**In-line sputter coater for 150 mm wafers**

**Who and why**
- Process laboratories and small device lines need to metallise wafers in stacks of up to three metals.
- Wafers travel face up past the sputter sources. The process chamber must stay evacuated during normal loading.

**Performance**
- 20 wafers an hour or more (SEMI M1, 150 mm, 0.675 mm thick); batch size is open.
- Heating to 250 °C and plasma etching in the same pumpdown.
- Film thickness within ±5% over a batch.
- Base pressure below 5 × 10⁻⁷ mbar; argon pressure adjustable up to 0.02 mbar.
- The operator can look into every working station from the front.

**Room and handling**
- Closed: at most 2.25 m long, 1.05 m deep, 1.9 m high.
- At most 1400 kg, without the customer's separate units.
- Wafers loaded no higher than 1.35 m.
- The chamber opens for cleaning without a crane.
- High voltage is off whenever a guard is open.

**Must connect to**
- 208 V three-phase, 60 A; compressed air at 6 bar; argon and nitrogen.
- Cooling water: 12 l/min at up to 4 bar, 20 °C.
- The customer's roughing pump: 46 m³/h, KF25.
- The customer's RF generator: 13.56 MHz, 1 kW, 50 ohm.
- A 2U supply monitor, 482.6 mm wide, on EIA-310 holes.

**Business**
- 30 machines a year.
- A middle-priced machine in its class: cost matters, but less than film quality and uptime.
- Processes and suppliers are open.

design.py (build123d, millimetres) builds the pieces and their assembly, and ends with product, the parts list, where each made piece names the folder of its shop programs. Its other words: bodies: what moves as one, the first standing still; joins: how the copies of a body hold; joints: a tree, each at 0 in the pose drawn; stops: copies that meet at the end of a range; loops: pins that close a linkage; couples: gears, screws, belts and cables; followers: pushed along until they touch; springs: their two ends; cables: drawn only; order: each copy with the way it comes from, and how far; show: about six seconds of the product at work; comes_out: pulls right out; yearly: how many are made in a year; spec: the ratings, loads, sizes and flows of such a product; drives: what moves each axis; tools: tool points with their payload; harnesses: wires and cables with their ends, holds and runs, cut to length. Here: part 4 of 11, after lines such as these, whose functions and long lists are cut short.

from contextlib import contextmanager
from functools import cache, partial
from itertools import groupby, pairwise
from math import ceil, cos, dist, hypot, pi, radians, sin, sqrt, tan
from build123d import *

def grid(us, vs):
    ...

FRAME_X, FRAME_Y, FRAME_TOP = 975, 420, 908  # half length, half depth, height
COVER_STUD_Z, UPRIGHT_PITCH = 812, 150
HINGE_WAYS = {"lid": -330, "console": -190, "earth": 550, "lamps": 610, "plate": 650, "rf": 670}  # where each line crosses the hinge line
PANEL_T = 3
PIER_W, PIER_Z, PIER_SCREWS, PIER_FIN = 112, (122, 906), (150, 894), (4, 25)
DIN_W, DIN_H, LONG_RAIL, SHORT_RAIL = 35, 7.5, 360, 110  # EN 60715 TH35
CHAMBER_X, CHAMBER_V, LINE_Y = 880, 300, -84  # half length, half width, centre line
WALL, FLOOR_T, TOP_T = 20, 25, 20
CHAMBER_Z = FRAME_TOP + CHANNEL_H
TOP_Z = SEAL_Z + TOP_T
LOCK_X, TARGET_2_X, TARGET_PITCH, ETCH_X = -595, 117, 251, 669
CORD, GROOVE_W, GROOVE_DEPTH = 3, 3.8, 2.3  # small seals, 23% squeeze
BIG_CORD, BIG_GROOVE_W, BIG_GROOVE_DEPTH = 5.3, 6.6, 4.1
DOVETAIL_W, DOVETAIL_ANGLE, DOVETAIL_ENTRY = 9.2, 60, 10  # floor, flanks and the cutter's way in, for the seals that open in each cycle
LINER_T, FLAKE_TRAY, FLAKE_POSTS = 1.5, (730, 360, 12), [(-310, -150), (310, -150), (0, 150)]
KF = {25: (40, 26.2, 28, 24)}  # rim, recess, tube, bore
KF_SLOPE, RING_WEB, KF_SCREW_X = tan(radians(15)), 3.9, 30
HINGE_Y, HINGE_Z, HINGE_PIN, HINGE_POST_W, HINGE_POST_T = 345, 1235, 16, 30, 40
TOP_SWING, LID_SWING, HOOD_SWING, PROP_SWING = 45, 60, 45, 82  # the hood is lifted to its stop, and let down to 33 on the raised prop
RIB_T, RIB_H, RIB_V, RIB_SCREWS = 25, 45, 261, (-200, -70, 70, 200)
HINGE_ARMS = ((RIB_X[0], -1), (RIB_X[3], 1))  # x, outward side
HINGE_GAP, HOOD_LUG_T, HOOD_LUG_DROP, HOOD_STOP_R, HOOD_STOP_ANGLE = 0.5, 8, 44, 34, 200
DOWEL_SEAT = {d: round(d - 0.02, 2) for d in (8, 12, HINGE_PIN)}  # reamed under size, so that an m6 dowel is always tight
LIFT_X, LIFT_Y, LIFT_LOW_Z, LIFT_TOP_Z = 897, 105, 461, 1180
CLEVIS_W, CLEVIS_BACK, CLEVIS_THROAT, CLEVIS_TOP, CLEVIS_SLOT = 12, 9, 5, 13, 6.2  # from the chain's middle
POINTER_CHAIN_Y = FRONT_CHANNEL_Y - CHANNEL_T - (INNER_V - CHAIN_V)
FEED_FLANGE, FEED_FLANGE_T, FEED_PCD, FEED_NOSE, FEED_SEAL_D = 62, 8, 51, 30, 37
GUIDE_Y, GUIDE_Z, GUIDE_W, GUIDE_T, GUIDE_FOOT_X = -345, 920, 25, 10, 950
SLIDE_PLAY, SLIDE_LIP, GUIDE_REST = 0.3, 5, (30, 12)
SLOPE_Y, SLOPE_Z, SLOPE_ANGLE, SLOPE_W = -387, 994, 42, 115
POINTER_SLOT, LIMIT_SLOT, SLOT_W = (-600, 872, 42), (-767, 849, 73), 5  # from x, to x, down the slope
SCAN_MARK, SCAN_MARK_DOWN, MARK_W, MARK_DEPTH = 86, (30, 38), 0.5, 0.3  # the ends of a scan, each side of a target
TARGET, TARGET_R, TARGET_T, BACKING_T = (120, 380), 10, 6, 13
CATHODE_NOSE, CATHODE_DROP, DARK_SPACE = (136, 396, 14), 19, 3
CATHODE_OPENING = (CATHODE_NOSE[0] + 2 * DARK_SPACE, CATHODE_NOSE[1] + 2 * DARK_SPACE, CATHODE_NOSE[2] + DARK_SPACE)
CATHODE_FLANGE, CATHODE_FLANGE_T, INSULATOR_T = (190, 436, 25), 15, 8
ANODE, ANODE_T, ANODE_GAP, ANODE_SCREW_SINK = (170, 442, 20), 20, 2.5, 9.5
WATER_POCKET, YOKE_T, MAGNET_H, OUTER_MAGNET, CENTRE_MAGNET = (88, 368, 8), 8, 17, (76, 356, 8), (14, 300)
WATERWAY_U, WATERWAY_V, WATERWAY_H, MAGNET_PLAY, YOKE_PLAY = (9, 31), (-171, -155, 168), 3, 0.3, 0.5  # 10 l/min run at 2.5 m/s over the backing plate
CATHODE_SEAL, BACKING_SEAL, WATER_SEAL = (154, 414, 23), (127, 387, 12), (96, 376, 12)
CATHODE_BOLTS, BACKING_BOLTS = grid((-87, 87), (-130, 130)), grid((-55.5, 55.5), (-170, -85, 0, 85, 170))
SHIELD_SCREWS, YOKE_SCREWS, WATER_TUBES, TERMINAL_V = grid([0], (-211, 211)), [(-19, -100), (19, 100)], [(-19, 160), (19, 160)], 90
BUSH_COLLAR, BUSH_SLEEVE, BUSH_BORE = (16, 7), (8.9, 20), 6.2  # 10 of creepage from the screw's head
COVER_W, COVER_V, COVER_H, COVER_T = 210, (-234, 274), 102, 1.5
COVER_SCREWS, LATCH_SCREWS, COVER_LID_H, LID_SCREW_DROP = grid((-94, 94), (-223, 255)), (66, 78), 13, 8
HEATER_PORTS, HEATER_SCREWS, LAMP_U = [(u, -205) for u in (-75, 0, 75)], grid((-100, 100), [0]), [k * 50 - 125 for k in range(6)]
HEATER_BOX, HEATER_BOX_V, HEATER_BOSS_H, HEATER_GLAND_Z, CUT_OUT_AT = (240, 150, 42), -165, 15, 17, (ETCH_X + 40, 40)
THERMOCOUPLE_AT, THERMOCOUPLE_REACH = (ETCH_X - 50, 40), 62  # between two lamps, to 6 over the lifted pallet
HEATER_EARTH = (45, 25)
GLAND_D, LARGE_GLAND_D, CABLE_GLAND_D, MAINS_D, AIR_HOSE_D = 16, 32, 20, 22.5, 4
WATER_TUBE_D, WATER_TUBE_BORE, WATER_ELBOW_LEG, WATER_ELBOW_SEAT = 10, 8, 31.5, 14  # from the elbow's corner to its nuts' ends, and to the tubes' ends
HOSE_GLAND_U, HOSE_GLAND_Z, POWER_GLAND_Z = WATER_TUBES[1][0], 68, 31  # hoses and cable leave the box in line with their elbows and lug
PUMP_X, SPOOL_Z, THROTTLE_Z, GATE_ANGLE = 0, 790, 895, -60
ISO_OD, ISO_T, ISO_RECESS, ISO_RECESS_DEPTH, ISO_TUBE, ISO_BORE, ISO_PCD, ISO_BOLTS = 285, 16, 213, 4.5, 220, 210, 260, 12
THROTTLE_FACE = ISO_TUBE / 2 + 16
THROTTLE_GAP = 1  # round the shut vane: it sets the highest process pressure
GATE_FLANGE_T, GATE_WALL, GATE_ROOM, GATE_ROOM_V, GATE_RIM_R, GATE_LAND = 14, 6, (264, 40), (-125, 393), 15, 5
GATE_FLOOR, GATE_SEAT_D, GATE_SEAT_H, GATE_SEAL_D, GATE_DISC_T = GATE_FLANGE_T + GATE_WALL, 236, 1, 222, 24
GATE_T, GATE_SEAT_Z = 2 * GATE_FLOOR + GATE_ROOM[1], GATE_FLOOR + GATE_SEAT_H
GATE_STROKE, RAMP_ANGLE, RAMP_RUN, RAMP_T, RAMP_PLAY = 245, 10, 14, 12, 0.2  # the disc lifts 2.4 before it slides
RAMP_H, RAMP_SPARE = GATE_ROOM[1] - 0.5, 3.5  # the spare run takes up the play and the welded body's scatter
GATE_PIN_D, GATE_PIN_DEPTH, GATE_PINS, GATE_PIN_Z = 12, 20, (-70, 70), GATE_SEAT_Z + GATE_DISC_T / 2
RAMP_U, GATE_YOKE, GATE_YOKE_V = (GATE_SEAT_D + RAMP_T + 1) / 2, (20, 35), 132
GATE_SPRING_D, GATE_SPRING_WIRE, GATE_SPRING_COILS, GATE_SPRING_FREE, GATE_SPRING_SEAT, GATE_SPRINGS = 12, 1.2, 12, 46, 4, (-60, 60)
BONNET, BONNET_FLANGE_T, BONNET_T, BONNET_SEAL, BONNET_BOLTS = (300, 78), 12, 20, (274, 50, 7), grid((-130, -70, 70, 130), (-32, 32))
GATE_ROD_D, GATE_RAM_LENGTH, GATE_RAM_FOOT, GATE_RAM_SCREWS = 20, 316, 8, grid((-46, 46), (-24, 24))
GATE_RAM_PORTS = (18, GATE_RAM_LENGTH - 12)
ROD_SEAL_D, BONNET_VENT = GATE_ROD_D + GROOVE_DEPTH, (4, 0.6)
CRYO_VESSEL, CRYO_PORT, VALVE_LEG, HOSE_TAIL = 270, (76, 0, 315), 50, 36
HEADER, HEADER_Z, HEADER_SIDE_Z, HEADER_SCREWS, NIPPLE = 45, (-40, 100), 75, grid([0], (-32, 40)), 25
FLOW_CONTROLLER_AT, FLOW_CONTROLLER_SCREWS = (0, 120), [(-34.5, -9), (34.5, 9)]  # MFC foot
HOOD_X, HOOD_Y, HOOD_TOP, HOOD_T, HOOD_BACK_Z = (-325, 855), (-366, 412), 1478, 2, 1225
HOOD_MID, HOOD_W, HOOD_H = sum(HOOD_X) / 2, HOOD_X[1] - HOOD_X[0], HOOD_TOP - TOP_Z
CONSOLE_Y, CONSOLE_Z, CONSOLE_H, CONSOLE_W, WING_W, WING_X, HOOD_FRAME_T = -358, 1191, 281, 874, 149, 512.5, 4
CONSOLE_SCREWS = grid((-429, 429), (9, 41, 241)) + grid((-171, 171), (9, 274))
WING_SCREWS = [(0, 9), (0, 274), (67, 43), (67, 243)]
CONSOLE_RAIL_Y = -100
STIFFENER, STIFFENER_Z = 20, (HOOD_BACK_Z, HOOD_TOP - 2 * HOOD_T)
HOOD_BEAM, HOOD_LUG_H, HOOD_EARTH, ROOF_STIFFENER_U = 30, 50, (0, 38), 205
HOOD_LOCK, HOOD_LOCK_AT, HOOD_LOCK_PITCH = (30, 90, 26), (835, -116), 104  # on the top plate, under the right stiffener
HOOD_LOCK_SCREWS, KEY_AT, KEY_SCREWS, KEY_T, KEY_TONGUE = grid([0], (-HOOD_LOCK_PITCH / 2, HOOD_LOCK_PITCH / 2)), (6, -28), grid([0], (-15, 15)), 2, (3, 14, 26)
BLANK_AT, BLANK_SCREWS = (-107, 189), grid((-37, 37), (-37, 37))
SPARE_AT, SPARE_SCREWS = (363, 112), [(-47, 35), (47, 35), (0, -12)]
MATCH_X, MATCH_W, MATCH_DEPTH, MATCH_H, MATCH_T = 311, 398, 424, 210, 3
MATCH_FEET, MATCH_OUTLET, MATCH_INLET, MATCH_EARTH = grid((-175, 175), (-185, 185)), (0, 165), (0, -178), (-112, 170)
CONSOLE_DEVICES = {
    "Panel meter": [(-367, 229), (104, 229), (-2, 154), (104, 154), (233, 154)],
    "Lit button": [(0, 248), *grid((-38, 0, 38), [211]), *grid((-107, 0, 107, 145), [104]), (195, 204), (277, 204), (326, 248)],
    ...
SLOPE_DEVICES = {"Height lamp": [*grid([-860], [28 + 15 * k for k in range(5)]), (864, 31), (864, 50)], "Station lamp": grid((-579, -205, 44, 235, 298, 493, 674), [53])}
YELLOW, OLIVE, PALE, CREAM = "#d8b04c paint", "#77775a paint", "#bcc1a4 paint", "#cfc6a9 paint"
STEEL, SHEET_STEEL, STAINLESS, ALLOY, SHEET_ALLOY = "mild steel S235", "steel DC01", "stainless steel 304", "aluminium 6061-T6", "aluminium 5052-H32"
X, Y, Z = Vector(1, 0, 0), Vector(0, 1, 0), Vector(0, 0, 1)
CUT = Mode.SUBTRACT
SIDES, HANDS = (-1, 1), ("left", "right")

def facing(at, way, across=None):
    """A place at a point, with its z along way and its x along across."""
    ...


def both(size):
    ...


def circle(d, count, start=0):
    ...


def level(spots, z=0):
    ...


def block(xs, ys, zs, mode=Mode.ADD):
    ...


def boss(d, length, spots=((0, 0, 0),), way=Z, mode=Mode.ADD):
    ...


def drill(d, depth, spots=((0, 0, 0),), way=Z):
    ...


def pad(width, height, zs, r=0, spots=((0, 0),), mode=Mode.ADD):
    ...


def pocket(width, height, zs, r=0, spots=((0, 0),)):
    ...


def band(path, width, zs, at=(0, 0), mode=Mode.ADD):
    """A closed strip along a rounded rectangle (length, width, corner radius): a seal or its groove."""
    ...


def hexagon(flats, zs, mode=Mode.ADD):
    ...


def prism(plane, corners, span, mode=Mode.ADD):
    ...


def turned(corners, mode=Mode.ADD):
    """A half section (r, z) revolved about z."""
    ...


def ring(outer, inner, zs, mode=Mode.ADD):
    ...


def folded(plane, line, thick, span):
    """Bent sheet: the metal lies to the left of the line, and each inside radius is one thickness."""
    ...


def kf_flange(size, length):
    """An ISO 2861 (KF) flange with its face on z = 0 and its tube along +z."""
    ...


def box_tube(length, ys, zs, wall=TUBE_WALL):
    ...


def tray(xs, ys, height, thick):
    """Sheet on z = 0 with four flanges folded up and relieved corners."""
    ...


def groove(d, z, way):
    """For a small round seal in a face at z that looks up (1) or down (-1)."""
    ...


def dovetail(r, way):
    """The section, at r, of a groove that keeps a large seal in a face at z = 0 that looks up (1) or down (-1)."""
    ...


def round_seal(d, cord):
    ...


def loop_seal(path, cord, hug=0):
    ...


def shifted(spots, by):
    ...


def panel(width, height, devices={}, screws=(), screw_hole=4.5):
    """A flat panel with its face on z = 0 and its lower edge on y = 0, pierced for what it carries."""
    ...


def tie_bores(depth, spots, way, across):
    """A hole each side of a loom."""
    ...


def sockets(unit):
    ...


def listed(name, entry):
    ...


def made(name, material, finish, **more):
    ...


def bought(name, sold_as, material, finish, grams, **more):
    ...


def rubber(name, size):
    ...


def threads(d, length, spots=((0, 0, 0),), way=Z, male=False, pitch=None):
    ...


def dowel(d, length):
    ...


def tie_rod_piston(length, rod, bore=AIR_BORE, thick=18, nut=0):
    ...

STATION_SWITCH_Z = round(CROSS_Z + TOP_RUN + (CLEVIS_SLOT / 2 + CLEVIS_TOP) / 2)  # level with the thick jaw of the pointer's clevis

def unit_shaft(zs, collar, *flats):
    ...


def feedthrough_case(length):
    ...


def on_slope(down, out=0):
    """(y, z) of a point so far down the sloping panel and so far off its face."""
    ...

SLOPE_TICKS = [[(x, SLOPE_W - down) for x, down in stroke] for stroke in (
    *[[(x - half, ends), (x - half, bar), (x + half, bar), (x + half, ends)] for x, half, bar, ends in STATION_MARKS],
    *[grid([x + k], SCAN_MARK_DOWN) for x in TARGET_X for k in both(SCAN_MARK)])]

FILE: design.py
@made("Position panel", SHEET_ALLOY, "#c6c5a0 paint")
def make_position_panel():
    with BuildPart() as sheet:
        panel(2 * CHAMBER_X, SLOPE_W, SLOPE_DEVICES)
        for x0, x1, down in (POINTER_SLOT, LIMIT_SLOT):
            pocket(x1 - x0, SLOT_W, (-PANEL_T, 0), 2, [((x0 + x1) / 2, SLOPE_W - down)])
        with BuildSketch():  # the marks that the pointer is read by
            for stroke in SLOPE_TICKS:
                for (x0, v0), (x1, v1) in zip(stroke, stroke[1:]):
                    with Locations(((x0 + x1) / 2, (v0 + v1) / 2)):
                        Rectangle(abs(x1 - x0) + MARK_W, abs(v1 - v0) + MARK_W)
        extrude(amount=-MARK_DEPTH, mode=CUT)
    return sheet.part


@made("Panel bracket", SHEET_ALLOY, OLIVE)
def make_panel_bracket():
    origin = (FRAME_Y, -PIER_SCREWS[1])
    with BuildPart() as bracket:
        folded(Plane.YZ, [(0, -12), (0, 20), *shifted([on_slope(98, -PANEL_T), on_slope(SLOPE_W, -PANEL_T)], origin)], PANEL_T, both(10))
        drill(5.5, PANEL_T, way=-Y)
    return bracket.part


@made("Guide bar", ALLOY, "aluminium")
def make_guide_bar():
    with BuildPart() as bar:
        pad(2 * GUIDE_FOOT_X + 30, GUIDE_W, (0, GUIDE_T))
        drill(6.6, GUIDE_T, level(grid(both(GUIDE_FOOT_X), [0])))
    return bar.part


@made("Guide foot", ALLOY, "aluminium")
def make_guide_foot():
    with BuildPart() as foot:
        pad(40, 35, (0, GUIDE_Z - FRAME_TOP))
        drill(6.6, GUIDE_Z - FRAME_TOP)
    return foot.part


@made("Guide rest", STEEL, YELLOW)
def make_guide_rest():  # carries the bar on each cross rail, between the slide's lips
    with BuildPart() as rest:
        pad(*GUIDE_REST, (0, GUIDE_Z - FRAME_TOP))
    return rest.part


@listed("Guide nut", {"bought": "ISO4032 M6", "finish": "zinc steel"})
def make_guide_nut():
    with BuildPart() as nut:
        hexagon(10, (0, 5.2))
        drill(6, 5.2)
    return nut.part


POINTER_SCREWS = [(k, GUIDE_T + 6) for k in both(9)]


@made("Pointer slide", "acetal (POM)", "black plastic")
def make_pointer_slide():
    with BuildPart() as slide:
        block((1, 31), both(GUIDE_W / 2 + 5), (-SLIDE_LIP, GUIDE_T + 12))
        block((1, 31), both((GUIDE_W + SLIDE_PLAY) / 2), (-SLIDE_PLAY, GUIDE_T), CUT)
        block((1, 31), both(GUIDE_W / 2 - 4), (-SLIDE_LIP, 0), CUT)
        drill(3, 10, [(1, y, z) for y, z in POINTER_SCREWS], X)
    return slide.part


@made("Pointer", STAINLESS, "stainless")
def make_pointer():
    back, top = POINTER_CHAIN_Y - CLEVIS_BACK - GUIDE_Y, STATION_SWITCH_Z + 2 - GUIDE_Z
    needle = shifted([on_slope(POINTER_SLOT[2] + k, out) for k, out in ((-1.5, -14), (-1.5, 5), (1.5, 5), (1.5, -24))], (-GUIDE_Y, -GUIDE_Z))
    with BuildPart() as pointer:
        prism(Plane.YZ, [(-16, GUIDE_T + 1), (back, GUIDE_T + 1), (back, top), (0, top), *needle], both(1))
        drill(3.4, 2, [(-1, y, z) for y, z in POINTER_SCREWS], X)
    return pointer.part


# ---------------------------------------------------------------- magnetron cathodes
@made("Target", "aluminium 1050-H14", "aluminium")
def make_target():
    with BuildPart() as target:
        pad(*TARGET, (-TARGET_T, 0), TARGET_R)
    return target.part


@made("Backing plate", "copper OFHC", "nickel")
def make_backing_plate():
    with BuildPart() as plate:
        pad(*CATHODE_NOSE[:2], (-BACKING_T, 0), CATHODE_NOSE[2])
        drill(5, 11, level(BACKING_BOLTS), -Z)
    return plate.part


CATHODE_TOP = INSULATOR_T + CATHODE_FLANGE_T


@made("Cathode body", STAINLESS, "stainless")
def make_cathode_body():
    with BuildPart() as body:
        pad(*CATHODE_NOSE[:2], (-CATHODE_DROP, INSULATOR_T), CATHODE_NOSE[2])
        pad(*CATHODE_FLANGE[:2], (INSULATOR_T, CATHODE_TOP), CATHODE_FLANGE[2])
        pocket(*WATER_POCKET[:2], (-CATHODE_DROP, YOKE_T), WATER_POCKET[2])
        for path in (BACKING_SEAL, WATER_SEAL):  # the bolts stand in air between the vacuum and the water seal
            band(path, GROOVE_W, (-CATHODE_DROP, GROOVE_DEPTH - CATHODE_DROP), mode=CUT)
        drill(5.5, CATHODE_TOP + CATHODE_DROP, level(BACKING_BOLTS, CATHODE_TOP), -Z)
        drill(9, CATHODE_FLANGE_T, level(CATHODE_BOLTS, CATHODE_TOP), -Z)
        drill(WATER_TUBE_D, CATHODE_FLANGE_T, level(WATER_TUBES, CATHODE_TOP), -Z)
        drill(5, 11, level(YOKE_SCREWS, YOKE_T))
        drill(5, 12, [(0, TERMINAL_V, CATHODE_TOP)], -Z)  # power terminal
    return body.part


@made("Water tube", STAINLESS, "stainless")
def make_water_tube():  # plain 10 x 1 tube, for a twin-ferrule fitting
    with BuildPart() as tube:
        ring(WATER_TUBE_D, WATER_TUBE_BORE, (-CATHODE_FLANGE_T, HOSE_GLAND_Z - WATER_ELBOW_SEAT - CATHODE_TOP))
    return tube.part


@bought("Water elbow", "stainless twin-ferrule union elbow for 10 tube, with a support sleeve for nylon tube", "stainless steel 316", "stainless", 95)
def make_water_elbow():
    with BuildPart() as elbow:
        block(both(8.5), both(8.5), both(8.5))
        for way in (Y, -Z):
            boss(16, WATER_ELBOW_LEG, way=way)
            with BuildSketch(Plane(facing(way * WATER_ELBOW_LEG, -way))):
                RegularPolygon(19 / 2, 6, major_radius=False, rotation=30)
            extrude(amount=15)
        for way in (Y, -Z):
            drill(WATER_TUBE_D, WATER_ELBOW_LEG - WATER_ELBOW_SEAT, [way * WATER_ELBOW_LEG], -way)
            drill(WATER_TUBE_BORE, WATER_ELBOW_LEG + 4.5, [way * WATER_ELBOW_LEG], -way)
    return elbow.part


@made("Magnet yoke", "stainless steel 430", "stainless")
def make_magnet_yoke():
    with BuildPart() as yoke:
        pad(WATER_POCKET[0] - 2, WATER_POCKET[1] - 2, (0, YOKE_T), WATER_POCKET[2])
        drill(9, YOKE_T, level(WATER_TUBES))
        drill(5.5, YOKE_T, level(YOKE_SCREWS))
    return yoke.part


@bought("Outer magnet", "NdFeB magnet loop 86 x 366 x 17, epoxy coated segments", "NdFeB", "black paint", 1080)
def make_outer_magnet():
    with BuildPart() as magnet:
        band(OUTER_MAGNET, 10, (-MAGNET_H, 0))
    return magnet.part


@bought("Centre magnet", "NdFeB magnet row 14 x 300 x 17, epoxy coated segments", "NdFeB", "black paint", 535)
def make_centre_magnet():
    with BuildPart() as magnet:
        pad(*CENTRE_MAGNET, (-MAGNET_H, 0))
    return magnet.part


@made("Water guide", "acetal (POM)", "white plastic")
def make_water_guide():  # keeps the magnets apart, and leads the water out and back over the erosion track
    (width, length), shelf, top = CENTRE_MAGNET, -MAGNET_H - YOKE_PLAY, -YOKE_PLAY
    with BuildPart() as guide:
        pad(*[k - 2 * MAGNET_PLAY for k in WATER_POCKET[:2]], (-CATHODE_DROP, shelf), WATER_POCKET[2])
        pad(*[k - 10 - 2 * MAGNET_PLAY for k in OUTER_MAGNET[:2]], (shelf, top), 3)
        pocket(width + 2 * MAGNET_PLAY, length + 7, (shelf, top), 3.5)
        pocket(2 * WATERWAY_U[1], WATERWAY_V[1] - WATERWAY_V[0], (-CATHODE_DROP, WATERWAY_H - CATHODE_DROP), 5, [(0, sum(WATERWAY_V[:2]) / 2)])
        pocket(WATERWAY_U[1] - WATERWAY_U[0], WATERWAY_V[2] - WATERWAY_V[0], (-CATHODE_DROP, WATERWAY_H - CATHODE_DROP), 5, grid(both(sum(WATERWAY_U) / 2), [sum(WATERWAY_V[::2]) / 2]))
        drill(9, CATHODE_DROP, level(WATER_TUBES), -Z)
        drill(10, 6, level(YOKE_SCREWS), -Z)
    return guide.part


@made("Cathode insulator", "PTFE", "white plastic")
def make_cathode_insulator():
    with BuildPart() as insulator:
        pad(*CATHODE_FLANGE[:2], (0, INSULATOR_T), CATHODE_FLANGE[2])
        pocket(CATHODE_NOSE[0] + 0.6, CATHODE_NOSE[1] + 0.6, (0, INSULATOR_T), CATHODE_NOSE[2])
        for z in (0, INSULATOR_T - GROOVE_DEPTH):
            band(CATHODE_SEAL, GROOVE_W, (z, z + GROOVE_DEPTH), mode=CUT)
        drill(9, INSULATOR_T, level(CATHODE_BOLTS))
    return insulator.part


@bought("Insulating bush", "alumina shoulder bush M6, collar 16 x 7, sleeve 8.9 x 20", "ceramic Al2O3", "white plastic", 7)
def make_insulating_bush():  # its sleeve laps into the insulator
    with BuildPart() as bush:
        ring(BUSH_COLLAR[0], BUSH_BORE, (0, BUSH_COLLAR[1]))
        ring(BUSH_SLEEVE[0], BUSH_BORE, (-BUSH_SLEEVE[1], 0))
    return bush.part


@rubber("Cathode seal", "345 x 3")
def make_cathode_seal():
    return loop_seal(CATHODE_SEAL, CORD)


@rubber("Backing seal", "317 x 3")
def make_backing_seal():
    return loop_seal(BACKING_SEAL, CORD)


@rubber("Water seal", "291 x 3")
def make_water_seal():
    return loop_seal(WATER_SEAL, CORD)


ANODE_RECESS = CATHODE_DROP + BACKING_T + DARK_SPACE - TOP_T - LINER_T


@made("Anode frame", ALLOY, "aluminium")
def make_anode_frame():  # its lip hides the backing plate and the bond from the plasma
    with BuildPart() as frame:
        pad(*ANODE[:2], (-ANODE_T, 0), ANODE[2])
        pocket(*CATHODE_OPENING[:2], (-ANODE_RECESS, 0), CATHODE_OPENING[2])
        pocket(*[k + 2 * ANODE_GAP for k in TARGET], (-ANODE_T, 0), TARGET_R + ANODE_GAP)
        drill(5.5, ANODE_T, level(SHIELD_SCREWS, -ANODE_T))
        drill(10, ANODE_SCREW_SINK, level(SHIELD_SCREWS, -ANODE_T))
    return frame.part


COVER_GLANDS = [(-HOSE_GLAND_U, HOSE_GLAND_Z), (0, POWER_GLAND_Z), (HOSE_GLAND_U, HOSE_GLAND_Z)]  # hose, cable, hose
COVER_LID_V = COVER_V[1] + COVER_T + 0.3


@made("Cathode box", SHEET_ALLOY, CREAM)
def make_cathode_box():
    with BuildPart() as box:
        tray(both(COVER_W / 2), COVER_V, COVER_H, COVER_T)
        block(both(COVER_W / 2), (COVER_V[1] - COVER_T, COVER_V[1]), (COVER_H - COVER_T, COVER_H), CUT)  # clears the bend of the lid
        pocket(CATHODE_FLANGE[0] + 2, CATHODE_FLANGE[1] + 2, (0, COVER_T), CATHODE_FLANGE[2])
        drill(4.5, COVER_T, level(COVER_SCREWS))
        drill(3, COVER_T, [(0, COVER_V[0], z) for z in LATCH_SCREWS], Y)
        drill(3, COVER_T, [(0, COVER_V[1], COVER_H + COVER_T - LID_SCREW_DROP)], -Y)
        for d, (u, z) in zip((GLAND_D, CABLE_GLAND_D + 0.3, GLAND_D), COVER_GLANDS):
            drill(d, COVER_T, [(u, COVER_V[1], z)], -Y)
    return box.part


@made("Cathode box lid", SHEET_ALLOY, CREAM)
def make_cathode_box_lid():
    with BuildPart() as lid:
        tray(both(COVER_W / 2 + 2 * COVER_T), (COVER_V[0] - 2 * COVER_T, COVER_LID_V), COVER_LID_H, COVER_T)
        drill(3.4, COVER_T, [(0, COVER_LID_V, LID_SCREW_DROP)], -Y)  # it takes a tool to reach the live cathode
    return lid.part


@bought("Box latch", "small stainless draw latch", "stainless steel", "stainless", 22)
def make_box_latch():
    top = COVER_H + COVER_T
    with BuildPart() as latch:
        block(both(11), (LATCH_SCREWS[0] - 6, LATCH_SCREWS[1] + 10), (0, 2))
        for s in SIDES:
            block((s * 7, s * 11), (LATCH_SCREWS[0] - 6, LATCH_SCREWS[1] + 10), (0, 8))
        block(both(8), (LATCH_SCREWS[1] + 5, top + 2), (4, 6))
        block(both(8), (top, top + 2), (-5, 6))
        drill(3.4, 2, level(grid([0], LATCH_SCREWS)))
    return latch.part


def grommet(hole, bore, sheet):
    with BuildPart() as eyelet:
        turned([(bore / 2, -sheet - 2), (hole / 2 - 0.5, -sheet - 2), (hole / 2 + 0.8, -sheet), (hole / 2, -sheet), (hole / 2, 0), (hole / 2 + 2, 0), (hole / 2 + 2, 2, 1), (bore / 2, 2, 1)])
    return eyelet.part


@bought("Grommet", "rubber grommet for a hole of 16, bore 10", "rubber", "black rubber", 1.5)
def make_grommet():
    return grommet(GLAND_D, 10, COVER_T)


def lock_nut(d, flats, thick):
    with BuildPart() as nut:
        hexagon(flats, (0, thick))
        drill(d, thick)
    return nut.part


@bought("Cable gland", "brass EMC cable gland M20 x 1.5, cable 7 to 13", "brass", "nickel", 40, threads=threads(CABLE_GLAND_D, 7, way=-Z, male=True, pitch=1.5))
def make_cable_gland():
    with BuildPart() as gland:  # grips a cable, and earths its screen all round
        turned([(0, -7), (CABLE_GLAND_D / 2, -7), (CABLE_GLAND_D / 2, 24, 4), (0, 24)])
        for zs in ((0, 6), (10, 18)):
            hexagon(24, zs)
        drill(10, 24)
        drill(15, 22, [(0, 0, -7)])
    return gland.part


@bought("Gland nut", "brass EMC lock nut M20 x 1.5, toothed to cut through paint", "brass", "nickel", 5, threads=threads(CABLE_GLAND_D, 3, pitch=1.5))
def make_gland_nut():
    return lock_nut(CABLE_GLAND_D, 24, 3)


@bought("Large gland", "snap-in gland for a hole of 32, with the insert for its cable or cables, 17 to 25 in all", "PA6 V0", "black plastic", 18)
def make_large_gland():
    r = LARGE_GLAND_D / 2
    with BuildPart() as gland:
        turned([(0, -8), (r, -8), (r + 0.6, -2), (r, -2), (r, 26, 3), (0, 26)])
        for zs in ((0, 6), (10, 20)):
            hexagon(LARGE_GLAND_D + 4, zs)
        drill(MAINS_D, 34, [(0, 0, -8)])
    return gland.part


# ---------------------------------------------------------------- lamp heater over the etch station
@made("Heater reflector", STAINLESS, "polished stainless")
def make_heater_reflector():
    with BuildPart() as reflector:
        folded(Plane.YZ, [(170, -30), (170, 0), (-170, 0), (-170, -30)], 1.5, both(150))
        drill(5.5, 1.5, level(HEATER_SCREWS), -Z)
        drill(8, 1.5, level(shifted([THERMOCOUPLE_AT], (-ETCH_X, 0))), -Z)
        drill(12, 340, [(u, -170, -18) for u in LAMP_U], Y)
    return reflector.part


@bought("Heater lamp", "quartz infrared lamp 120 V 500 W, 355 long, with sprung ceramic end caps", "quartz glass", "clear", 41)
def make_heater_lamp():
    with BuildPart() as lamp:
        boss(10, 355, [(0, 0, -177.5)])
        for s in SIDES:
            turned([(0, s * 158), (6, s * 158), (6, s * 170), (6.4, s * 170.4), (6, s * 173), (6, s * 177.5), (0, s * 177.5)])
    return lamp.part


@bought("Heater feedthrough", "baseplate power feedthrough 25.4, 30 A", "stainless steel", "stainless", 300, threads=threads(25.4, 12, [(0, 0, -TOP_T)], -Z, True, 1.814) + threads(25.4, 11, [(0, 0, HEATER_BOSS_H)], Z, True, 1.814))
def make_heater_feedthrough():
    with BuildPart() as feedthrough:
        boss(48, HEATER_BOSS_H)
        boss(25.4, TOP_T + HEATER_BOSS_H + 23, [(0, 0, -TOP_T - 12)])
        boss(6, TOP_T + HEATER_BOSS_H + 43, [(0, 0, -TOP_T - 20)])
        groove(FEED_SEAL_D, 0, -1)
    return feedthrough.part


@bought("Feedthrough nut", "stainless jam nut 1-14", "stainless steel", "stainless", 38, threads=threads(25.4, 8, pitch=1.814))
def make_feedthrough_nut():
    return lock_nut(25.4, 36, 8)


@made("Heater box", SHEET_ALLOY, CREAM)
def make_heater_box():
    with BuildPart() as box:
        tray(both(HEATER_BOX[0] / 2), both(HEATER_BOX[1] / 2), HEATER_BOX[2], COVER_T)
        drill(26, COVER_T, level(shifted(HEATER_PORTS, (0, -HEATER_BOX_V))))
        drill(CABLE_GLAND_D, COVER_T, [(0, HEATER_BOX[1] / 2, HEATER_GLAND_Z)], -Y)
        drill(4, COVER_T, level([HEATER_EARTH]))
        drill(3, HEATER_BOX[0], [(-HEATER_BOX[0] / 2, 30, HEATER_BOX[2] - 6)], X)
    return box.part


HEATER_LID_U = HEATER_BOX[0] / 2 + COVER_T + 0.1


@made("Heater box lid", SHEET_ALLOY, CREAM)
def make_heater_box_lid():
    with BuildPart() as lid:
        tray(both(HEATER_LID_U), both(HEATER_BOX[1] / 2 + 2 * COVER_T), 14, COVER_T)
        drill(3.4, 2 * HEATER_LID_U, [(-HEATER_LID_U, 30, 6 + 2 * COVER_T)], X)
    return lid.part


@bought("Heater cut-out", "bimetal cut-out 90 C, 24 V, hand reset, with M4 stud", "steel and plastics", "black plastic", 9, threads=threads(4, 6, way=-Z, male=True))
def make_heater_cut_out():
    with BuildPart() as thermostat:
        boss(4, 6, way=-Z)
        hexagon(17, (0, 4))
        boss(16, 14)
        pad(6, 28, (11, 12))
        boss(4, 19)
    return thermostat.part


@bought("Heater thermocouple", "duplex sheathed thermocouple type K, 3 x 50, on a vacuum nipple M12 with its seal, two 24 V head transmitters", "stainless steel", "stainless", 85,
        threads=threads(12, 12, way=-Z, male=True))
def make_heater_thermocouple():  # one element governs the lamps, the other trips the limit relay
    with BuildPart() as probe:
        boss(3, THERMOCOUPLE_REACH, way=-Z)
        boss(12, 12, way=-Z)
        hexagon(19, (0, 8))
        boss(18, 45)
        sockets("Heater thermocouple")
    return probe.part


# ---------------------------------------------------------------- pumping
ISO_HOLES = circle(ISO_PCD, ISO_BOLTS, 180 / ISO_BOLTS)


@made("Pump spool", STAINLESS, "stainless")
def make_pump_spool():
    with BuildPart() as spool:
        ring(ISO_TUBE, ISO_BORE, (ISO_T, CHAMBER_Z - SPOOL_Z))
        drill(40, ISO_TUBE, [(0, 0, THROTTLE_Z - SPOOL_Z)], Y)
    return spool.part


def iso_flange():
    ring(ISO_OD, ISO_BORE, (0, ISO_T))
    drill(ISO_RECESS, ISO_RECESS_DEPTH)
    drill(11, ISO_T, level(ISO_HOLES))


@made("Pump flange", STAINLESS, "stainless")
def make_pump_flange():
    with BuildPart() as flange:
        iso_flange()
    return flange.part


@made("Throttle boss", STAINLESS, "stainless")
def make_throttle_boss():
    with BuildPart() as port:
        ring(FEED_FLANGE, FEED_NOSE + 0.2, (-16, 0))
        ring(40, FEED_NOSE + 0.2, (-21, -16))
        drill(5, 11, level(circle(FEED_PCD, 4, 45)), -Z)
    return port.part


THROTTLE_DRIVE = "vacuum-sealed rotary vane air actuator, 90 deg, 4 N m, with stop screw and position sensor"
VANE_SCREWS = [(k, 0) for k in both(40)]


@bought("Throttle actuator case", THROTTLE_DRIVE, "aluminium", "black anodised", 620)
def make_throttle_actuator_case():
    with BuildPart() as case:
        feedthrough_case(40)
        pad(64, 26, (40, 90), 6)
        boss(40, 50, [(0, 0, 40)])
        sockets("Throttle actuator case")
    return case.part


@bought("Throttle actuator shaft", THROTTLE_DRIVE, "stainless steel", "stainless", 180, threads=threads(4, 8, [(2, 0, k - THROTTLE_FACE) for k, _ in VANE_SCREWS], -X))
def make_throttle_actuator_shaft():
    with BuildPart() as shaft:
        unit_shaft((-THROTTLE_FACE - 60, 36), 10)
        block((2, 7), both(7), (-THROTTLE_FACE - 60, -22), CUT)
        drill(4, 9, [(2, 0, k - THROTTLE_FACE) for k, _ in VANE_SCREWS], -X)
    return shaft.part


@made("Throttle vane", STAINLESS, "stainless")
def make_throttle_vane():
    with BuildPart() as vane:
        boss(ISO_BORE - 2 * THROTTLE_GAP, 2)
        drill(4.5, 2, level(VANE_SCREWS))
    return vane.part


# The gate valve. Two ramps carry the disc until its nose meets the rim, then wedge it down on the pump's seat.
# At 10 degrees the wedge locks itself, so the valve stays shut without air, and against 1 bar from either side.
@made("Gate flange", STAINLESS, "stainless")
def make_gate_flange():  # ISO-F200, tapped; its spigot stands through the wall, and is the seat
    with BuildPart() as flange:
        ring(ISO_OD, ISO_BORE, (0, GATE_FLANGE_T))
        ring(GATE_SEAT_D, ISO_BORE, (GATE_FLANGE_T, GATE_SEAT_Z))
        drill(ISO_RECESS, ISO_RECESS_DEPTH)
        drill(10, GATE_FLANGE_T, level(ISO_HOLES))
    return flange.part


@made("Gate wall", STAINLESS, "stainless")
def make_gate_wall():
    margin = GATE_WALL + GATE_LAND
    half, front, back = GATE_ROOM[0] / 2 + margin, GATE_ROOM_V[0] - margin, GATE_ROOM_V[1]
    with BuildPart() as wall:
        prism(Plane.XY, [(-half, front, 20), (half, front, 20), (half, back), (-half, back)], (0, GATE_WALL))
        drill(GATE_SEAT_D + 0.3, GATE_WALL)
    return wall.part


GATE_RIM = [(s * (GATE_ROOM[0] + GATE_WALL) / 2, v, 0) for s in SIDES for v in (GATE_ROOM_V[0] - GATE_WALL / 2, GATE_ROOM_V[1])[::s]]


@made("Gate rim", STAINLESS, "stainless")
def make_gate_rim():
    with BuildPart() as rim:
        with BuildLine(mode=Mode.PRIVATE) as path:
            FilletPolyline(*GATE_RIM, radius=GATE_RIM_R)
        with BuildSketch(Plane(GATE_RIM[0], x_dir=X, z_dir=-Y)):
            Rectangle(GATE_WALL, GATE_ROOM[1])
        sweep(path=path.wire())
    return rim.part

@made("Bonnet flange", STAINLESS, "stainless")
def make_bonnet_flange():
    with BuildPart() as flange:
        pad(*BONNET, (-BONNET_FLANGE_T, 0), 5)
        pocket(GATE_ROOM[0] + 2, GATE_ROOM[1] + 2, (-BONNET_FLANGE_T, 0), 3.5)
        drill(6, BONNET_FLANGE_T, level(BONNET_BOLTS), -Z)
    return flange.part


@made("Gate bonnet", STAINLESS, "stainless")
def make_gate_bonnet():
    with BuildPart() as bonnet:
        pad(*BONNET, (0, BONNET_T), 5)
        band(BONNET_SEAL, GROOVE_W, (0, GROOVE_DEPTH), mode=CUT)
        drill(GATE_ROD_D + 0.5, BONNET_T)
        drill(GATE_ROD_D + 2 * GROOVE_DEPTH, GROOVE_W, [(0, 0, BONNET_T)], -Z)  # the cylinder's foot shuts the rod seal in
        pocket(BONNET_VENT[0], BONNET[1], (BONNET_T - BONNET_VENT[1], BONNET_T))  # lets out any air that passes the cylinder's gland
        drill(6.6, BONNET_T, level(BONNET_BOLTS))
        drill(6, 12, level(GATE_RAM_SCREWS, BONNET_T), -Z)
    return bonnet.part


GATE_SEAL_ENTRY, = circle(GATE_SEAL_D, 1, 65)


@made("Gate disc", ALLOY, "aluminium")
def make_gate_disc():
    half, nose, middle = GATE_SEAT_D / 2, GATE_ROOM_V[0], GATE_DISC_T / 2
    with BuildPart() as disc:
        pad(2 * half, half - nose, (0, GATE_DISC_T), 20, [(0, (half + nose) / 2)])
        turned(dovetail(GATE_SEAL_D / 2, -1), CUT)
        drill(DOVETAIL_ENTRY, BIG_GROOVE_DEPTH, level([GATE_SEAL_ENTRY]))
        for s in SIDES:
            drill(DOWEL_SEAT[GATE_PIN_D], GATE_PIN_DEPTH + 2, [(s * half, v, middle) for v in GATE_PINS], X * -s)
        drill(GATE_SPRING_D + 1, GATE_SPRING_SEAT, [(u, half, middle) for u in GATE_SPRINGS], -Y)
    return disc.part


@bought("Gate pin", "hardened stainless dowel 12 m6 x 32, with vent flat", "stainless steel 440C", "stainless", 28)
def make_gate_pin():
    return dowel(GATE_PIN_D, GATE_PIN_DEPTH + RAMP_T)


RAMP_WAY = Vector(0, -cos(radians(RAMP_ANGLE)), sin(radians(RAMP_ANGLE)))


@made("Gate ramp", "bronze CuAl10", "bronze")
def make_gate_ramp():  # slides between the two walls; the upper one takes the wedge's thrust
    ends = [(RAMP_WAY.Y * run, RAMP_WAY.Z * run) for run in (-RAMP_SPARE, RAMP_RUN - RAMP_PLAY / 2)]
    with BuildPart() as ramp:
        block(both(RAMP_T / 2), (GATE_PINS[0] - 32, GATE_YOKE_V), both(RAMP_H / 2))
        with BuildSketch(Plane.YZ):
            with Locations(*shifted(grid(GATE_PINS, [GATE_PIN_Z - (GATE_T + RAMP_PLAY) / 2]), [sum(k) / 2 for k in zip(*ends)])):
                SlotCenterToCenter(dist(*ends), GATE_PIN_D + RAMP_PLAY + 0.04, -RAMP_ANGLE)
        extrude(amount=RAMP_T, both=True, mode=CUT)
        drill(6, 15, [(0, GATE_YOKE_V, 0)], -Y)
    return ramp.part


@made("Gate yoke", STAINLESS, "stainless")
def make_gate_yoke():
    with BuildPart() as yoke:
        block(both(RAMP_U + RAMP_T / 2), (0, GATE_YOKE[0]), both(GATE_YOKE[1] / 2))
        drill(16, GATE_YOKE[0], way=Y)
        drill(6.6, GATE_YOKE[0], level(grid(both(RAMP_U), [0])), Y)
        drill(GATE_SPRING_D + 1, GATE_SPRING_SEAT, [(u, 0, GATE_PIN_Z - GATE_T / 2) for u in GATE_SPRINGS], Y)
    return yoke.part


GATE_SPRING_V = (GATE_SEAT_D / 2 - GATE_SPRING_SEAT, GATE_YOKE_V + GATE_SPRING_SEAT)


@made("Gate spring", STAINLESS, "stainless")
def make_gate_spring():  # the two hold the disc at the top of its ramps while it travels
    with BuildPart() as spring:
        ring(GATE_SPRING_D, GATE_SPRING_D - 2 * GATE_SPRING_WIRE, (0, GATE_SPRING_V[1] - GATE_SPRING_V[0]))
    return spring.part


@rubber("Gate seal", "212 x 5.3")
def make_gate_seal():
    return round_seal(GATE_SEAL_D, BIG_CORD)


@rubber("Bonnet seal", "199 x 3")
def make_bonnet_seal():
    return loop_seal(BONNET_SEAL, CORD)


@rubber("Rod seal", "19 x 3")
def make_rod_seal():
    return round_seal(ROD_SEAL_D, CORD)


GATE_RAM = "front-flange air cylinder, bore 63, polished stainless rod 20, stroke 250, with rod wiper, PFPE vacuum grease and two reed switches"
BONNET_V = GATE_ROOM_V[1] + BONNET_FLANGE_T


@bought("Gate cylinder barrel", GATE_RAM, "aluminium", "aluminium", 1500)
def make_gate_cylinder_barrel():
    with BuildPart() as barrel:
        pad(110, 72, (0, GATE_RAM_FOOT), 6)
        boss(70, GATE_RAM_LENGTH)
        block((34, 42), both(4), (24, GATE_RAM_LENGTH - 24))  # switch rail
        drill(63, GATE_RAM_LENGTH - 48, [(0, 0, 24)])
        drill(GATE_ROD_D + 0.1, 24)
        drill(6.6, GATE_RAM_FOOT, level(GATE_RAM_SCREWS))
        drill(10, 10, [(0, 35, z) for z in GATE_RAM_PORTS], -Y)
        sockets("Gate cylinder barrel")
    return barrel.part


@bought("Gate cylinder rod", GATE_RAM, "stainless steel", "chrome", 900, threads=threads(16, 18, male=True))
def make_gate_cylinder_rod():
    return tie_rod_piston(299 + BONNET_T, GATE_ROD_D)


CRYOPUMP = "two-stage cryopump, ISO-F200, 1500 l/s"


@bought("Cryopump vessel", CRYOPUMP, STAINLESS, "stainless", 16670)
def make_cryopump_vessel():
    with BuildPart() as vessel:
        iso_flange()
        ring(ISO_TUBE, ISO_BORE, (ISO_T, CRYO_VESSEL))
        boss(ISO_TUBE, 5, [(0, 0, CRYO_VESSEL)], -Z)
        for r in (97, 72, 46, 21):
            turned([(r, 23), (r - 12, 37), (r - 14, 37), (r - 2, 23)])  # 80 K louvre
        block(both(100), both(1.5), (26, 34))
        turned([(99, 20), (101, 20), (101, 212), (20, 212), (20, CRYO_VESSEL), (0, CRYO_VESSEL), (0, 70), (11, 70), (11, 210), (99, 210)])  # radiation shield on the cold finger
        for z in range(70, 171, 25):
            turned([(0, z), (45, z), (68, z + 20), (68, z + 22), (45, z + 2), (0, z + 2)])  # 15 K array with its charcoal
        add(facing(CRYO_PORT, -Z) * kf_flange(25, CRYO_PORT[2] - CRYO_VESSEL))
        drill(KF[25][3], 60, [CRYO_PORT], -Z)
        boss(22, 50, [(-80, 0, CRYO_VESSEL)])  # relief valve
        boss(60, 70, [(0, 0, CRYO_VESSEL)])  # cold head
        boss(96, 170, [(0, 0, CRYO_VESSEL + 70)])
        boss(26, 100, [(x, 0, CRYO_VESSEL + 110) for x in both(22)], -Y)  # helium couplings
        sockets("Cryopump vessel")
    return vessel.part


def centring_ring(lip, bore, web):
    with BuildPart() as centring:
        ring(lip, bore, both(RING_WEB / 2 + 2))
        ring(web, bore, both(RING_WEB / 2))
    return centring.part


@bought("Pump ring", "ISO200 centring ring", "aluminium", "aluminium", 60)
def make_pump_ring():
    return centring_ring(ISO_RECESS - 0.3, 207, 218)


@rubber("Pump seal", "218 x 5.3")
def make_pump_seal():
    return round_seal(223.1, BIG_CORD)


@bought("Small flange ring", "KF25 centring ring", STAINLESS, "stainless", 7.6)
def make_small_flange_ring():
    return centring_ring(26, 24, 28)


@rubber("Small flange seal", "28 x 5")
def make_small_flange_seal():
    return round_seal(32.8, 5)


KF_CLAMP = "hinged KF25 clamp"


def clamp_half():
    rim = KF[25][0] / 2
    flank = [(r, RING_WEB / 2 + 3 + KF_SLOPE * (rim - r)) for r in (16, rim + 2)]
    boss(52, 16, [(0, 0, -8)])
    block(both(KF_SCREW_X + 5), (0, 10), both(8))
    block(both(40), (-30, 1), both(8), CUT)
    turned([(0, 8), (16, 8), *flank, *[(r, -z) for r, z in flank[::-1]], (16, -8), (0, -8)], CUT)


@bought("Clamp half", KF_CLAMP, "aluminium", "aluminium", 30, threads=threads(5, 9, [(-KF_SCREW_X, 1, 0)], Y))
def make_clamp_half():
    with BuildPart() as half:
        clamp_half()
        drill(10.2, 16, [(KF_SCREW_X, 0, -8)])
        boss(10, 6, [(KF_SCREW_X, 0, -3)])  # the hinge's tongue
        block((KF_SCREW_X - 5, KF_SCREW_X + 5), (0, 10), both(3))
        drill(5, 10, [(-KF_SCREW_X, 0, 0)], Y)
    return half.part


@bought("Clamp fork half", KF_CLAMP, "aluminium", "aluminium", 38, threads=threads(5, 11, [(KF_SCREW_X, 1, 0)], -Y, True))
def make_clamp_fork_half():  # with its captive wing screw
    screw = wing_screw()
    with BuildPart() as half:
        clamp_half()
        boss(10, 16, [(-KF_SCREW_X, 0, -8)])  # the hinge's fork
        drill(10.2, 6.2, [(-KF_SCREW_X, 0, -3.1)])
        add(facing((KF_SCREW_X, 10, 0), Y) * screw)
    return half.part


def wing_screw():
    with BuildPart() as screw:
        turned([(0, -20), (2.5, -20), (2.5, 0), (5, 0), (4, 6.5), (0, 6.5)])
        prism(Plane.YZ, [(-4, 1), (-13, 6, 2), (-11, 13, 3), (0, 6), (11, 13, 3), (13, 6, 2), (4, 1)], both(1.2))
    return screw.part


@bought("Roughing valve", "bellows angle valve KF25 with air cylinder and 24 V pilot, spring to close", "stainless steel", "stainless", 750)
def make_roughing_valve():
    with BuildPart() as valve:
        add(kf_flange(25, 34))
        add(facing((VALVE_LEG, 0, VALVE_LEG), -X) * kf_flange(25, 35))
        turned([(0, 33), (21.5, 33), (21.5, 108), (25, 108), (25, 132), (20, 132), (20, 200, 3), (0, 200)])
        drill(KF[25][3], 62)
        drill(KF[25][3] - 1, 40, [(0, 0, VALVE_LEG)], X)
        sockets("Roughing valve")
    return valve.part


@made("Hose tail", STAINLESS, "stainless")
def make_hose_tail():  # the foreline's corrugated hoses are welded to tail and nipple
    with BuildPart() as tail:
        add(kf_flange(25, HOSE_TAIL))
    return tail.part


HEADER_INLETS = [facing((-HEADER / 2, -HEADER / 2, HEADER_SIDE_Z), -X), Pos(0, -HEADER / 2, HEADER_Z[1]), facing((0, -HEADER, 0), -Y)]  # lock, chamber, cryopump


@made("Foreline header", STAINLESS, "stainless")
def make_foreline_header():
    bore = KF[25][3]
    with BuildPart() as header:
        block(both(HEADER / 2), (-HEADER, 0), HEADER_Z)
        drill(bore, HEADER, way=-Y)
        drill(bore - 1, HEADER_Z[1], [(0, -HEADER / 2, 0)])
        drill(bore - 2, HEADER / 2, [(0, -HEADER / 2, HEADER_SIDE_Z)], -X)
        drill(5, 10, [(u, 0, v) for u, v in HEADER_SCREWS], -Y)
    return header.part


@made("Hose nipple", STAINLESS, "stainless")
def make_hose_nipple():
    with BuildPart() as nipple:
        ring(*KF[25][2:], (0, NIPPLE))
    return nipple.part


def gauge(name, neck, d, length):
    with BuildPart() as head:
        add(kf_flange(25, neck))
        turned([(0, neck), (d / 2, neck), (d / 2, length, 4), (0, length)])
        sockets(name)
    return head.part


@bought("Ion gauge", "hot-cathode ion gauge KF25, 24 V", "stainless steel", "grey paint", 300)
def make_ion_gauge():
    return gauge("Ion gauge", 55, 60, 155)


@bought("Capacitance gauge", "capacitance manometer KF25, 0.1 mbar, 24 V", "stainless steel", "grey paint", 890)
def make_capacitance_gauge():
    return gauge("Capacitance gauge", 30, 82, 140)


@bought("Pirani gauge", "Pirani gauge KF25, 24 V", "stainless steel", "grey paint", 130)
def make_pirani_gauge():
    return gauge("Pirani gauge", 30, 40, 90)


@bought("Gas valve", "air-operated diaphragm valve, 1/4 tube, with O-ring sealed M12 nipple", "stainless steel 316", "stainless", 330, threads=threads(12, 12, way=-Z, male=True))
def make_gas_valve():
    with BuildPart() as valve:
        boss(12, 90, [(0, 0, -12)])
        hexagon(19, (0, 8))
        hexagon(19, (62, 82))
        turned([(0, 78), (9, 78), (9, 92), (14, 92), (14, 175, 2), (6, 175), (6, 195), (0, 195)])
        boss(10, 26, [(0, 0, 108)], X)
        drill(4.6, 120, [(0, 0, -12)])
        drill(4.6, 26, [(0, 0, 106)], X)
    return valve.part


@bought("Lock gauge", "thermocouple gauge tube with O-ring sealed M12 nipple", "stainless steel", "nickel", 70, threads=threads(12, 12, way=-Z, male=True))
def make_lock_gauge():
    with BuildPart() as tube:
        turned([(0, -12), (6, -12), (6, 14), (15, 14, 2), (15, 44), (12, 44), (12, 54), (0, 54)])
        hexagon(19, (0, 8))
        drill(6, 40, [(0, 0, -12)])
        sockets("Lock gauge")
    return tube.part


@bought("Flow controller", "mass flow controller, 100 sccm argon, 24 V, 1/4 face seals", "stainless steel 316", "stainless", 900, threads=threads(4, 8, level(FLOW_CONTROLLER_SCREWS)))
def make_flow_controller():
    with BuildPart() as controller:
        pad(76, 28.5, (0, 25.4))
        pad(74, 27, (25.4, 118), 2)
        boss(14.3, 124, [(-62, 0, 12.7)], X)
        drill(4.6, 124, [(-62, 0, 12.7)], X)
        drill(4, 8, level(FLOW_CONTROLLER_SCREWS))
        sockets("Flow controller")
    return controller.part


PILOTS = dict(zip(("gate", "throttle", "etch", "argon", "vent"), range(44, -45, -22)))


@bought("Valve island", "manifold of five 5/2 solenoid air valves, 24 V 1 W each, spring return", "aluminium", "aluminium", 620)
def make_valve_island():
    with BuildPart() as island:
        lugged_box(70, 126, 16, UPRIGHT_PITCH, 6.6)
        pad(86, 18, (16, 40), 2, grid([-8], PILOTS.values()))
        boss(10, 8, level(grid(both(12), PILOTS.values()), 40))
        sockets("Valve island")
    return island.part


# ---------------------------------------------------------------- hood and console
HOOD_INNER_W = HOOD_W - 2 * HOOD_T
HOOD_LUG_X = [x + s * (RIB_T / 2 + HINGE_GAP + HOOD_LUG_T / 2) for x, s in HINGE_ARMS]
HOOD_FRAME_Y = (CONSOLE_Y + PANEL_T + HOOD_FRAME_T, HOOD_Y[1] - HOOD_T - HOOD_FRAME_T)  # the frames' inner faces
HOOD_BACK_H = HOOD_TOP - HOOD_T - HOOD_BACK_Z


def wing_screws(side):
    return [(side * u, v) for u, v in WING_SCREWS]


@made("Hood", SHEET_ALLOY, OLIVE)
def make_hood():
    with BuildPart() as hood:
        folded(Plane.XZ, [(HOOD_W / 2, 0), (HOOD_W / 2, HOOD_H), (-HOOD_W / 2, HOOD_H), (-HOOD_W / 2, 0)], HOOD_T, (-HOOD_Y[1], -HOOD_Y[0]))
        drill(4, HOOD_T, level(shifted(MATCH_FEET + rail_screws(LONG_RAIL, (0, CONSOLE_RAIL_Y)), (MATCH_X - HOOD_MID, 0)), HOOD_H), -Z)
        drill(10, HOOD_T, level(shifted(MATCH_PAN_THREADS + CAPACITOR_FEET, (MATCH_X - HOOD_MID, 0)), HOOD_H), -Z)  # clear the screws under the pan
        drill(40, HOOD_T, level(shifted([MATCH_OUTLET], (MATCH_X - HOOD_MID, 0)), HOOD_H), -Z)  # clears the RF cable's gland
        drill(GLAND_D, HOOD_T, level(shifted([MATCH_INLET], (MATCH_X - HOOD_MID, 0)), HOOD_H), -Z)
        block((HOOD_W / 2 - HOOD_T, HOOD_W / 2), (LIFT_Y - 37, LIFT_Y + 37), (0, 21), CUT)  # clears the lift lug
    return hood.part


@made("Hood front frame", SHEET_ALLOY, OLIVE)
def make_hood_front_frame():
    height, zs = HOOD_H - HOOD_T, (0, HOOD_FRAME_T)
    spots = CONSOLE_SCREWS + [at for s in SIDES for at in shifted(wing_screws(s), (s * WING_X, 0))]
    with BuildPart() as frame:
        pad(HOOD_INNER_W, height, zs, HOOD_T, [(0, height / 2)])
        pocket(CONSOLE_W - 36, height - 38, zs, 4, [(0, height / 2 - 1)])
        pocket(WING_W - 36, height - 38, zs, 4, grid(both(WING_X), [height / 2 - 1]))
        drill(4, HOOD_FRAME_T, level(shifted(spots, (0, CONSOLE_Z - TOP_Z))))
    return frame.part


@made("Hood rear frame", SHEET_ALLOY, OLIVE)
def make_hood_rear_frame():
    zs, bay = (0, HOOD_FRAME_T), (HOOD_INNER_W - 25) / 4
    with BuildPart() as frame:
        pad(HOOD_INNER_W, HOOD_BACK_H, zs, HOOD_T, [(0, HOOD_BACK_H / 2)])
        pocket(bay - 25, HOOD_BACK_H - 85, zs, 6, grid([k * bay for k in (-1.5, -0.5, 0.5, 1.5)], [HOOD_BACK_H / 2 + 20]))
    return frame.part


def light_angle(length, holes=()):
    with BuildPart() as angle:
        block((0, STIFFENER), both(length / 2), (0, STIFFENER))
        block((3, STIFFENER), both(length / 2), (3, STIFFENER), CUT)
        if holes:
            drill(4, 3, level(holes))
    return angle.part


@made("Hood beam", "aluminium 6063-T6", OLIVE)
def make_hood_beam():  # carries the lugs' twist to the hood's sides
    with BuildPart() as beam:
        box_tube(HOOD_INNER_W, (-HOOD_BEAM, 0), (-HOOD_BEAM, 0))
        tie_bores(HOOD_BEAM, [(x - HOOD_MID, -HOOD_BEAM / 2, 0) for x in (HINGE_WAYS["console"], MATCH_X, HINGE_WAYS["earth"], HINGE_WAYS["rf"])], -Z, X)
    return beam.part


@made("Hood stiffener", ALLOY, OLIVE)
def make_hood_stiffener():
    (x, v), = shifted([KEY_AT], HOOD_LOCK_AT)
    return light_angle(HOOD_FRAME_Y[1] - HOOD_FRAME_Y[0], shifted(KEY_SCREWS, (HOOD_X[1] - HOOD_T - x, sum(HOOD_FRAME_Y) / 2 - LINE_Y - v)))


@made("Hood side post", ALLOY, OLIVE)
def make_hood_side_post():
    return light_angle(STIFFENER_Z[1] - STIFFENER_Z[0] - 2 * STIFFENER)


@made("Hood lug", ALLOY, OLIVE)
def make_hood_lug():
    back = HOOD_FRAME_Y[1] - HINGE_Y
    with BuildPart() as lug:
        prism(Plane.YZ, [(-48, -HOOD_LUG_DROP, 15), (20, -HOOD_LUG_DROP, 15), (back, HOOD_BACK_Z - HINGE_Z), (back, HOOD_LUG_H), (-48, HOOD_LUG_H, 30)], both(HOOD_LUG_T / 2))
        block(both(HOOD_LUG_T / 2), (back - HOOD_BEAM, back), (HOOD_LUG_H - HOOD_BEAM, HOOD_LUG_H), CUT)
        drill(HINGE_PIN + 0.1, HOOD_LUG_T, [(-HOOD_LUG_T / 2, 0, 0)], X)
        drill(6, HOOD_LUG_T, [(-HOOD_LUG_T / 2, *HOOD_EARTH)], X)
        with BuildSketch(Plane.YZ):
            with BuildLine(mode=Mode.PRIVATE) as swing:
                CenterArc((0, 0), HOOD_STOP_R, HOOD_STOP_ANGLE - 3, HOOD_SWING + 2.8)
            SlotArc(swing.edge(), 8.3)
        extrude(amount=HOOD_LUG_T, both=True, mode=CUT)
    return lug.part


@bought("Hood lock", "tongue interlock switch with guard locking, 500 N, two break contacts, spring to lock, solenoid 24 V 3 W", "plastics and steel", "#c8402c plastic", 130)
def make_hood_lock():  # holds the hood shut while a cathode is live or the top plate is off its seal
    width, length, height = HOOD_LOCK
    with BuildPart() as switch:
        lugged_box(width, length, height, HOOD_LOCK_PITCH, 4.5)
        pocket(KEY_TONGUE[0] + 3, KEY_TONGUE[1] + 5, (6, height), spots=[KEY_AT])
        sockets("Hood lock")
    return switch.part


@bought("Hood lock tongue", "stainless tongue for a guard-locking interlock", "stainless steel", "stainless", 16)
def make_hood_lock_tongue():
    with BuildPart() as tongue:
        pad(14, 42, (-KEY_T, 0), 3)
        pad(*KEY_TONGUE[:2], (-KEY_TONGUE[2], 0))
        drill(6, KEY_TONGUE[0], [(-KEY_TONGUE[0] / 2, 0, 7 - KEY_TONGUE[2])], X)
        drill(4.5, KEY_T, level(KEY_SCREWS), -Z)
    return tongue.part


@made("Console panel", SHEET_ALLOY, PALE)
def make_console_panel():
    with BuildPart() as sheet:
        panel(CONSOLE_W, CONSOLE_H, CONSOLE_DEVICES, CONSOLE_SCREWS)
        drill(3, PANEL_T, level(shifted(BLANK_SCREWS, BLANK_AT) + shifted(SPARE_SCREWS, SPARE_AT)), -Z)
    return sheet.part


@made("Spare bay panel", SHEET_ALLOY, PALE)
def make_spare_bay_panel():
    with BuildPart() as sheet:
        panel(WING_W, CONSOLE_H, screws=wing_screws(-1))
        pocket(90, 90, (-PANEL_T, 0), spots=[(2, 212)])
        drill(4.5, PANEL_T, level(shifted(grid(both(51), both(51)), (2, 212))), -Z)
    return sheet.part
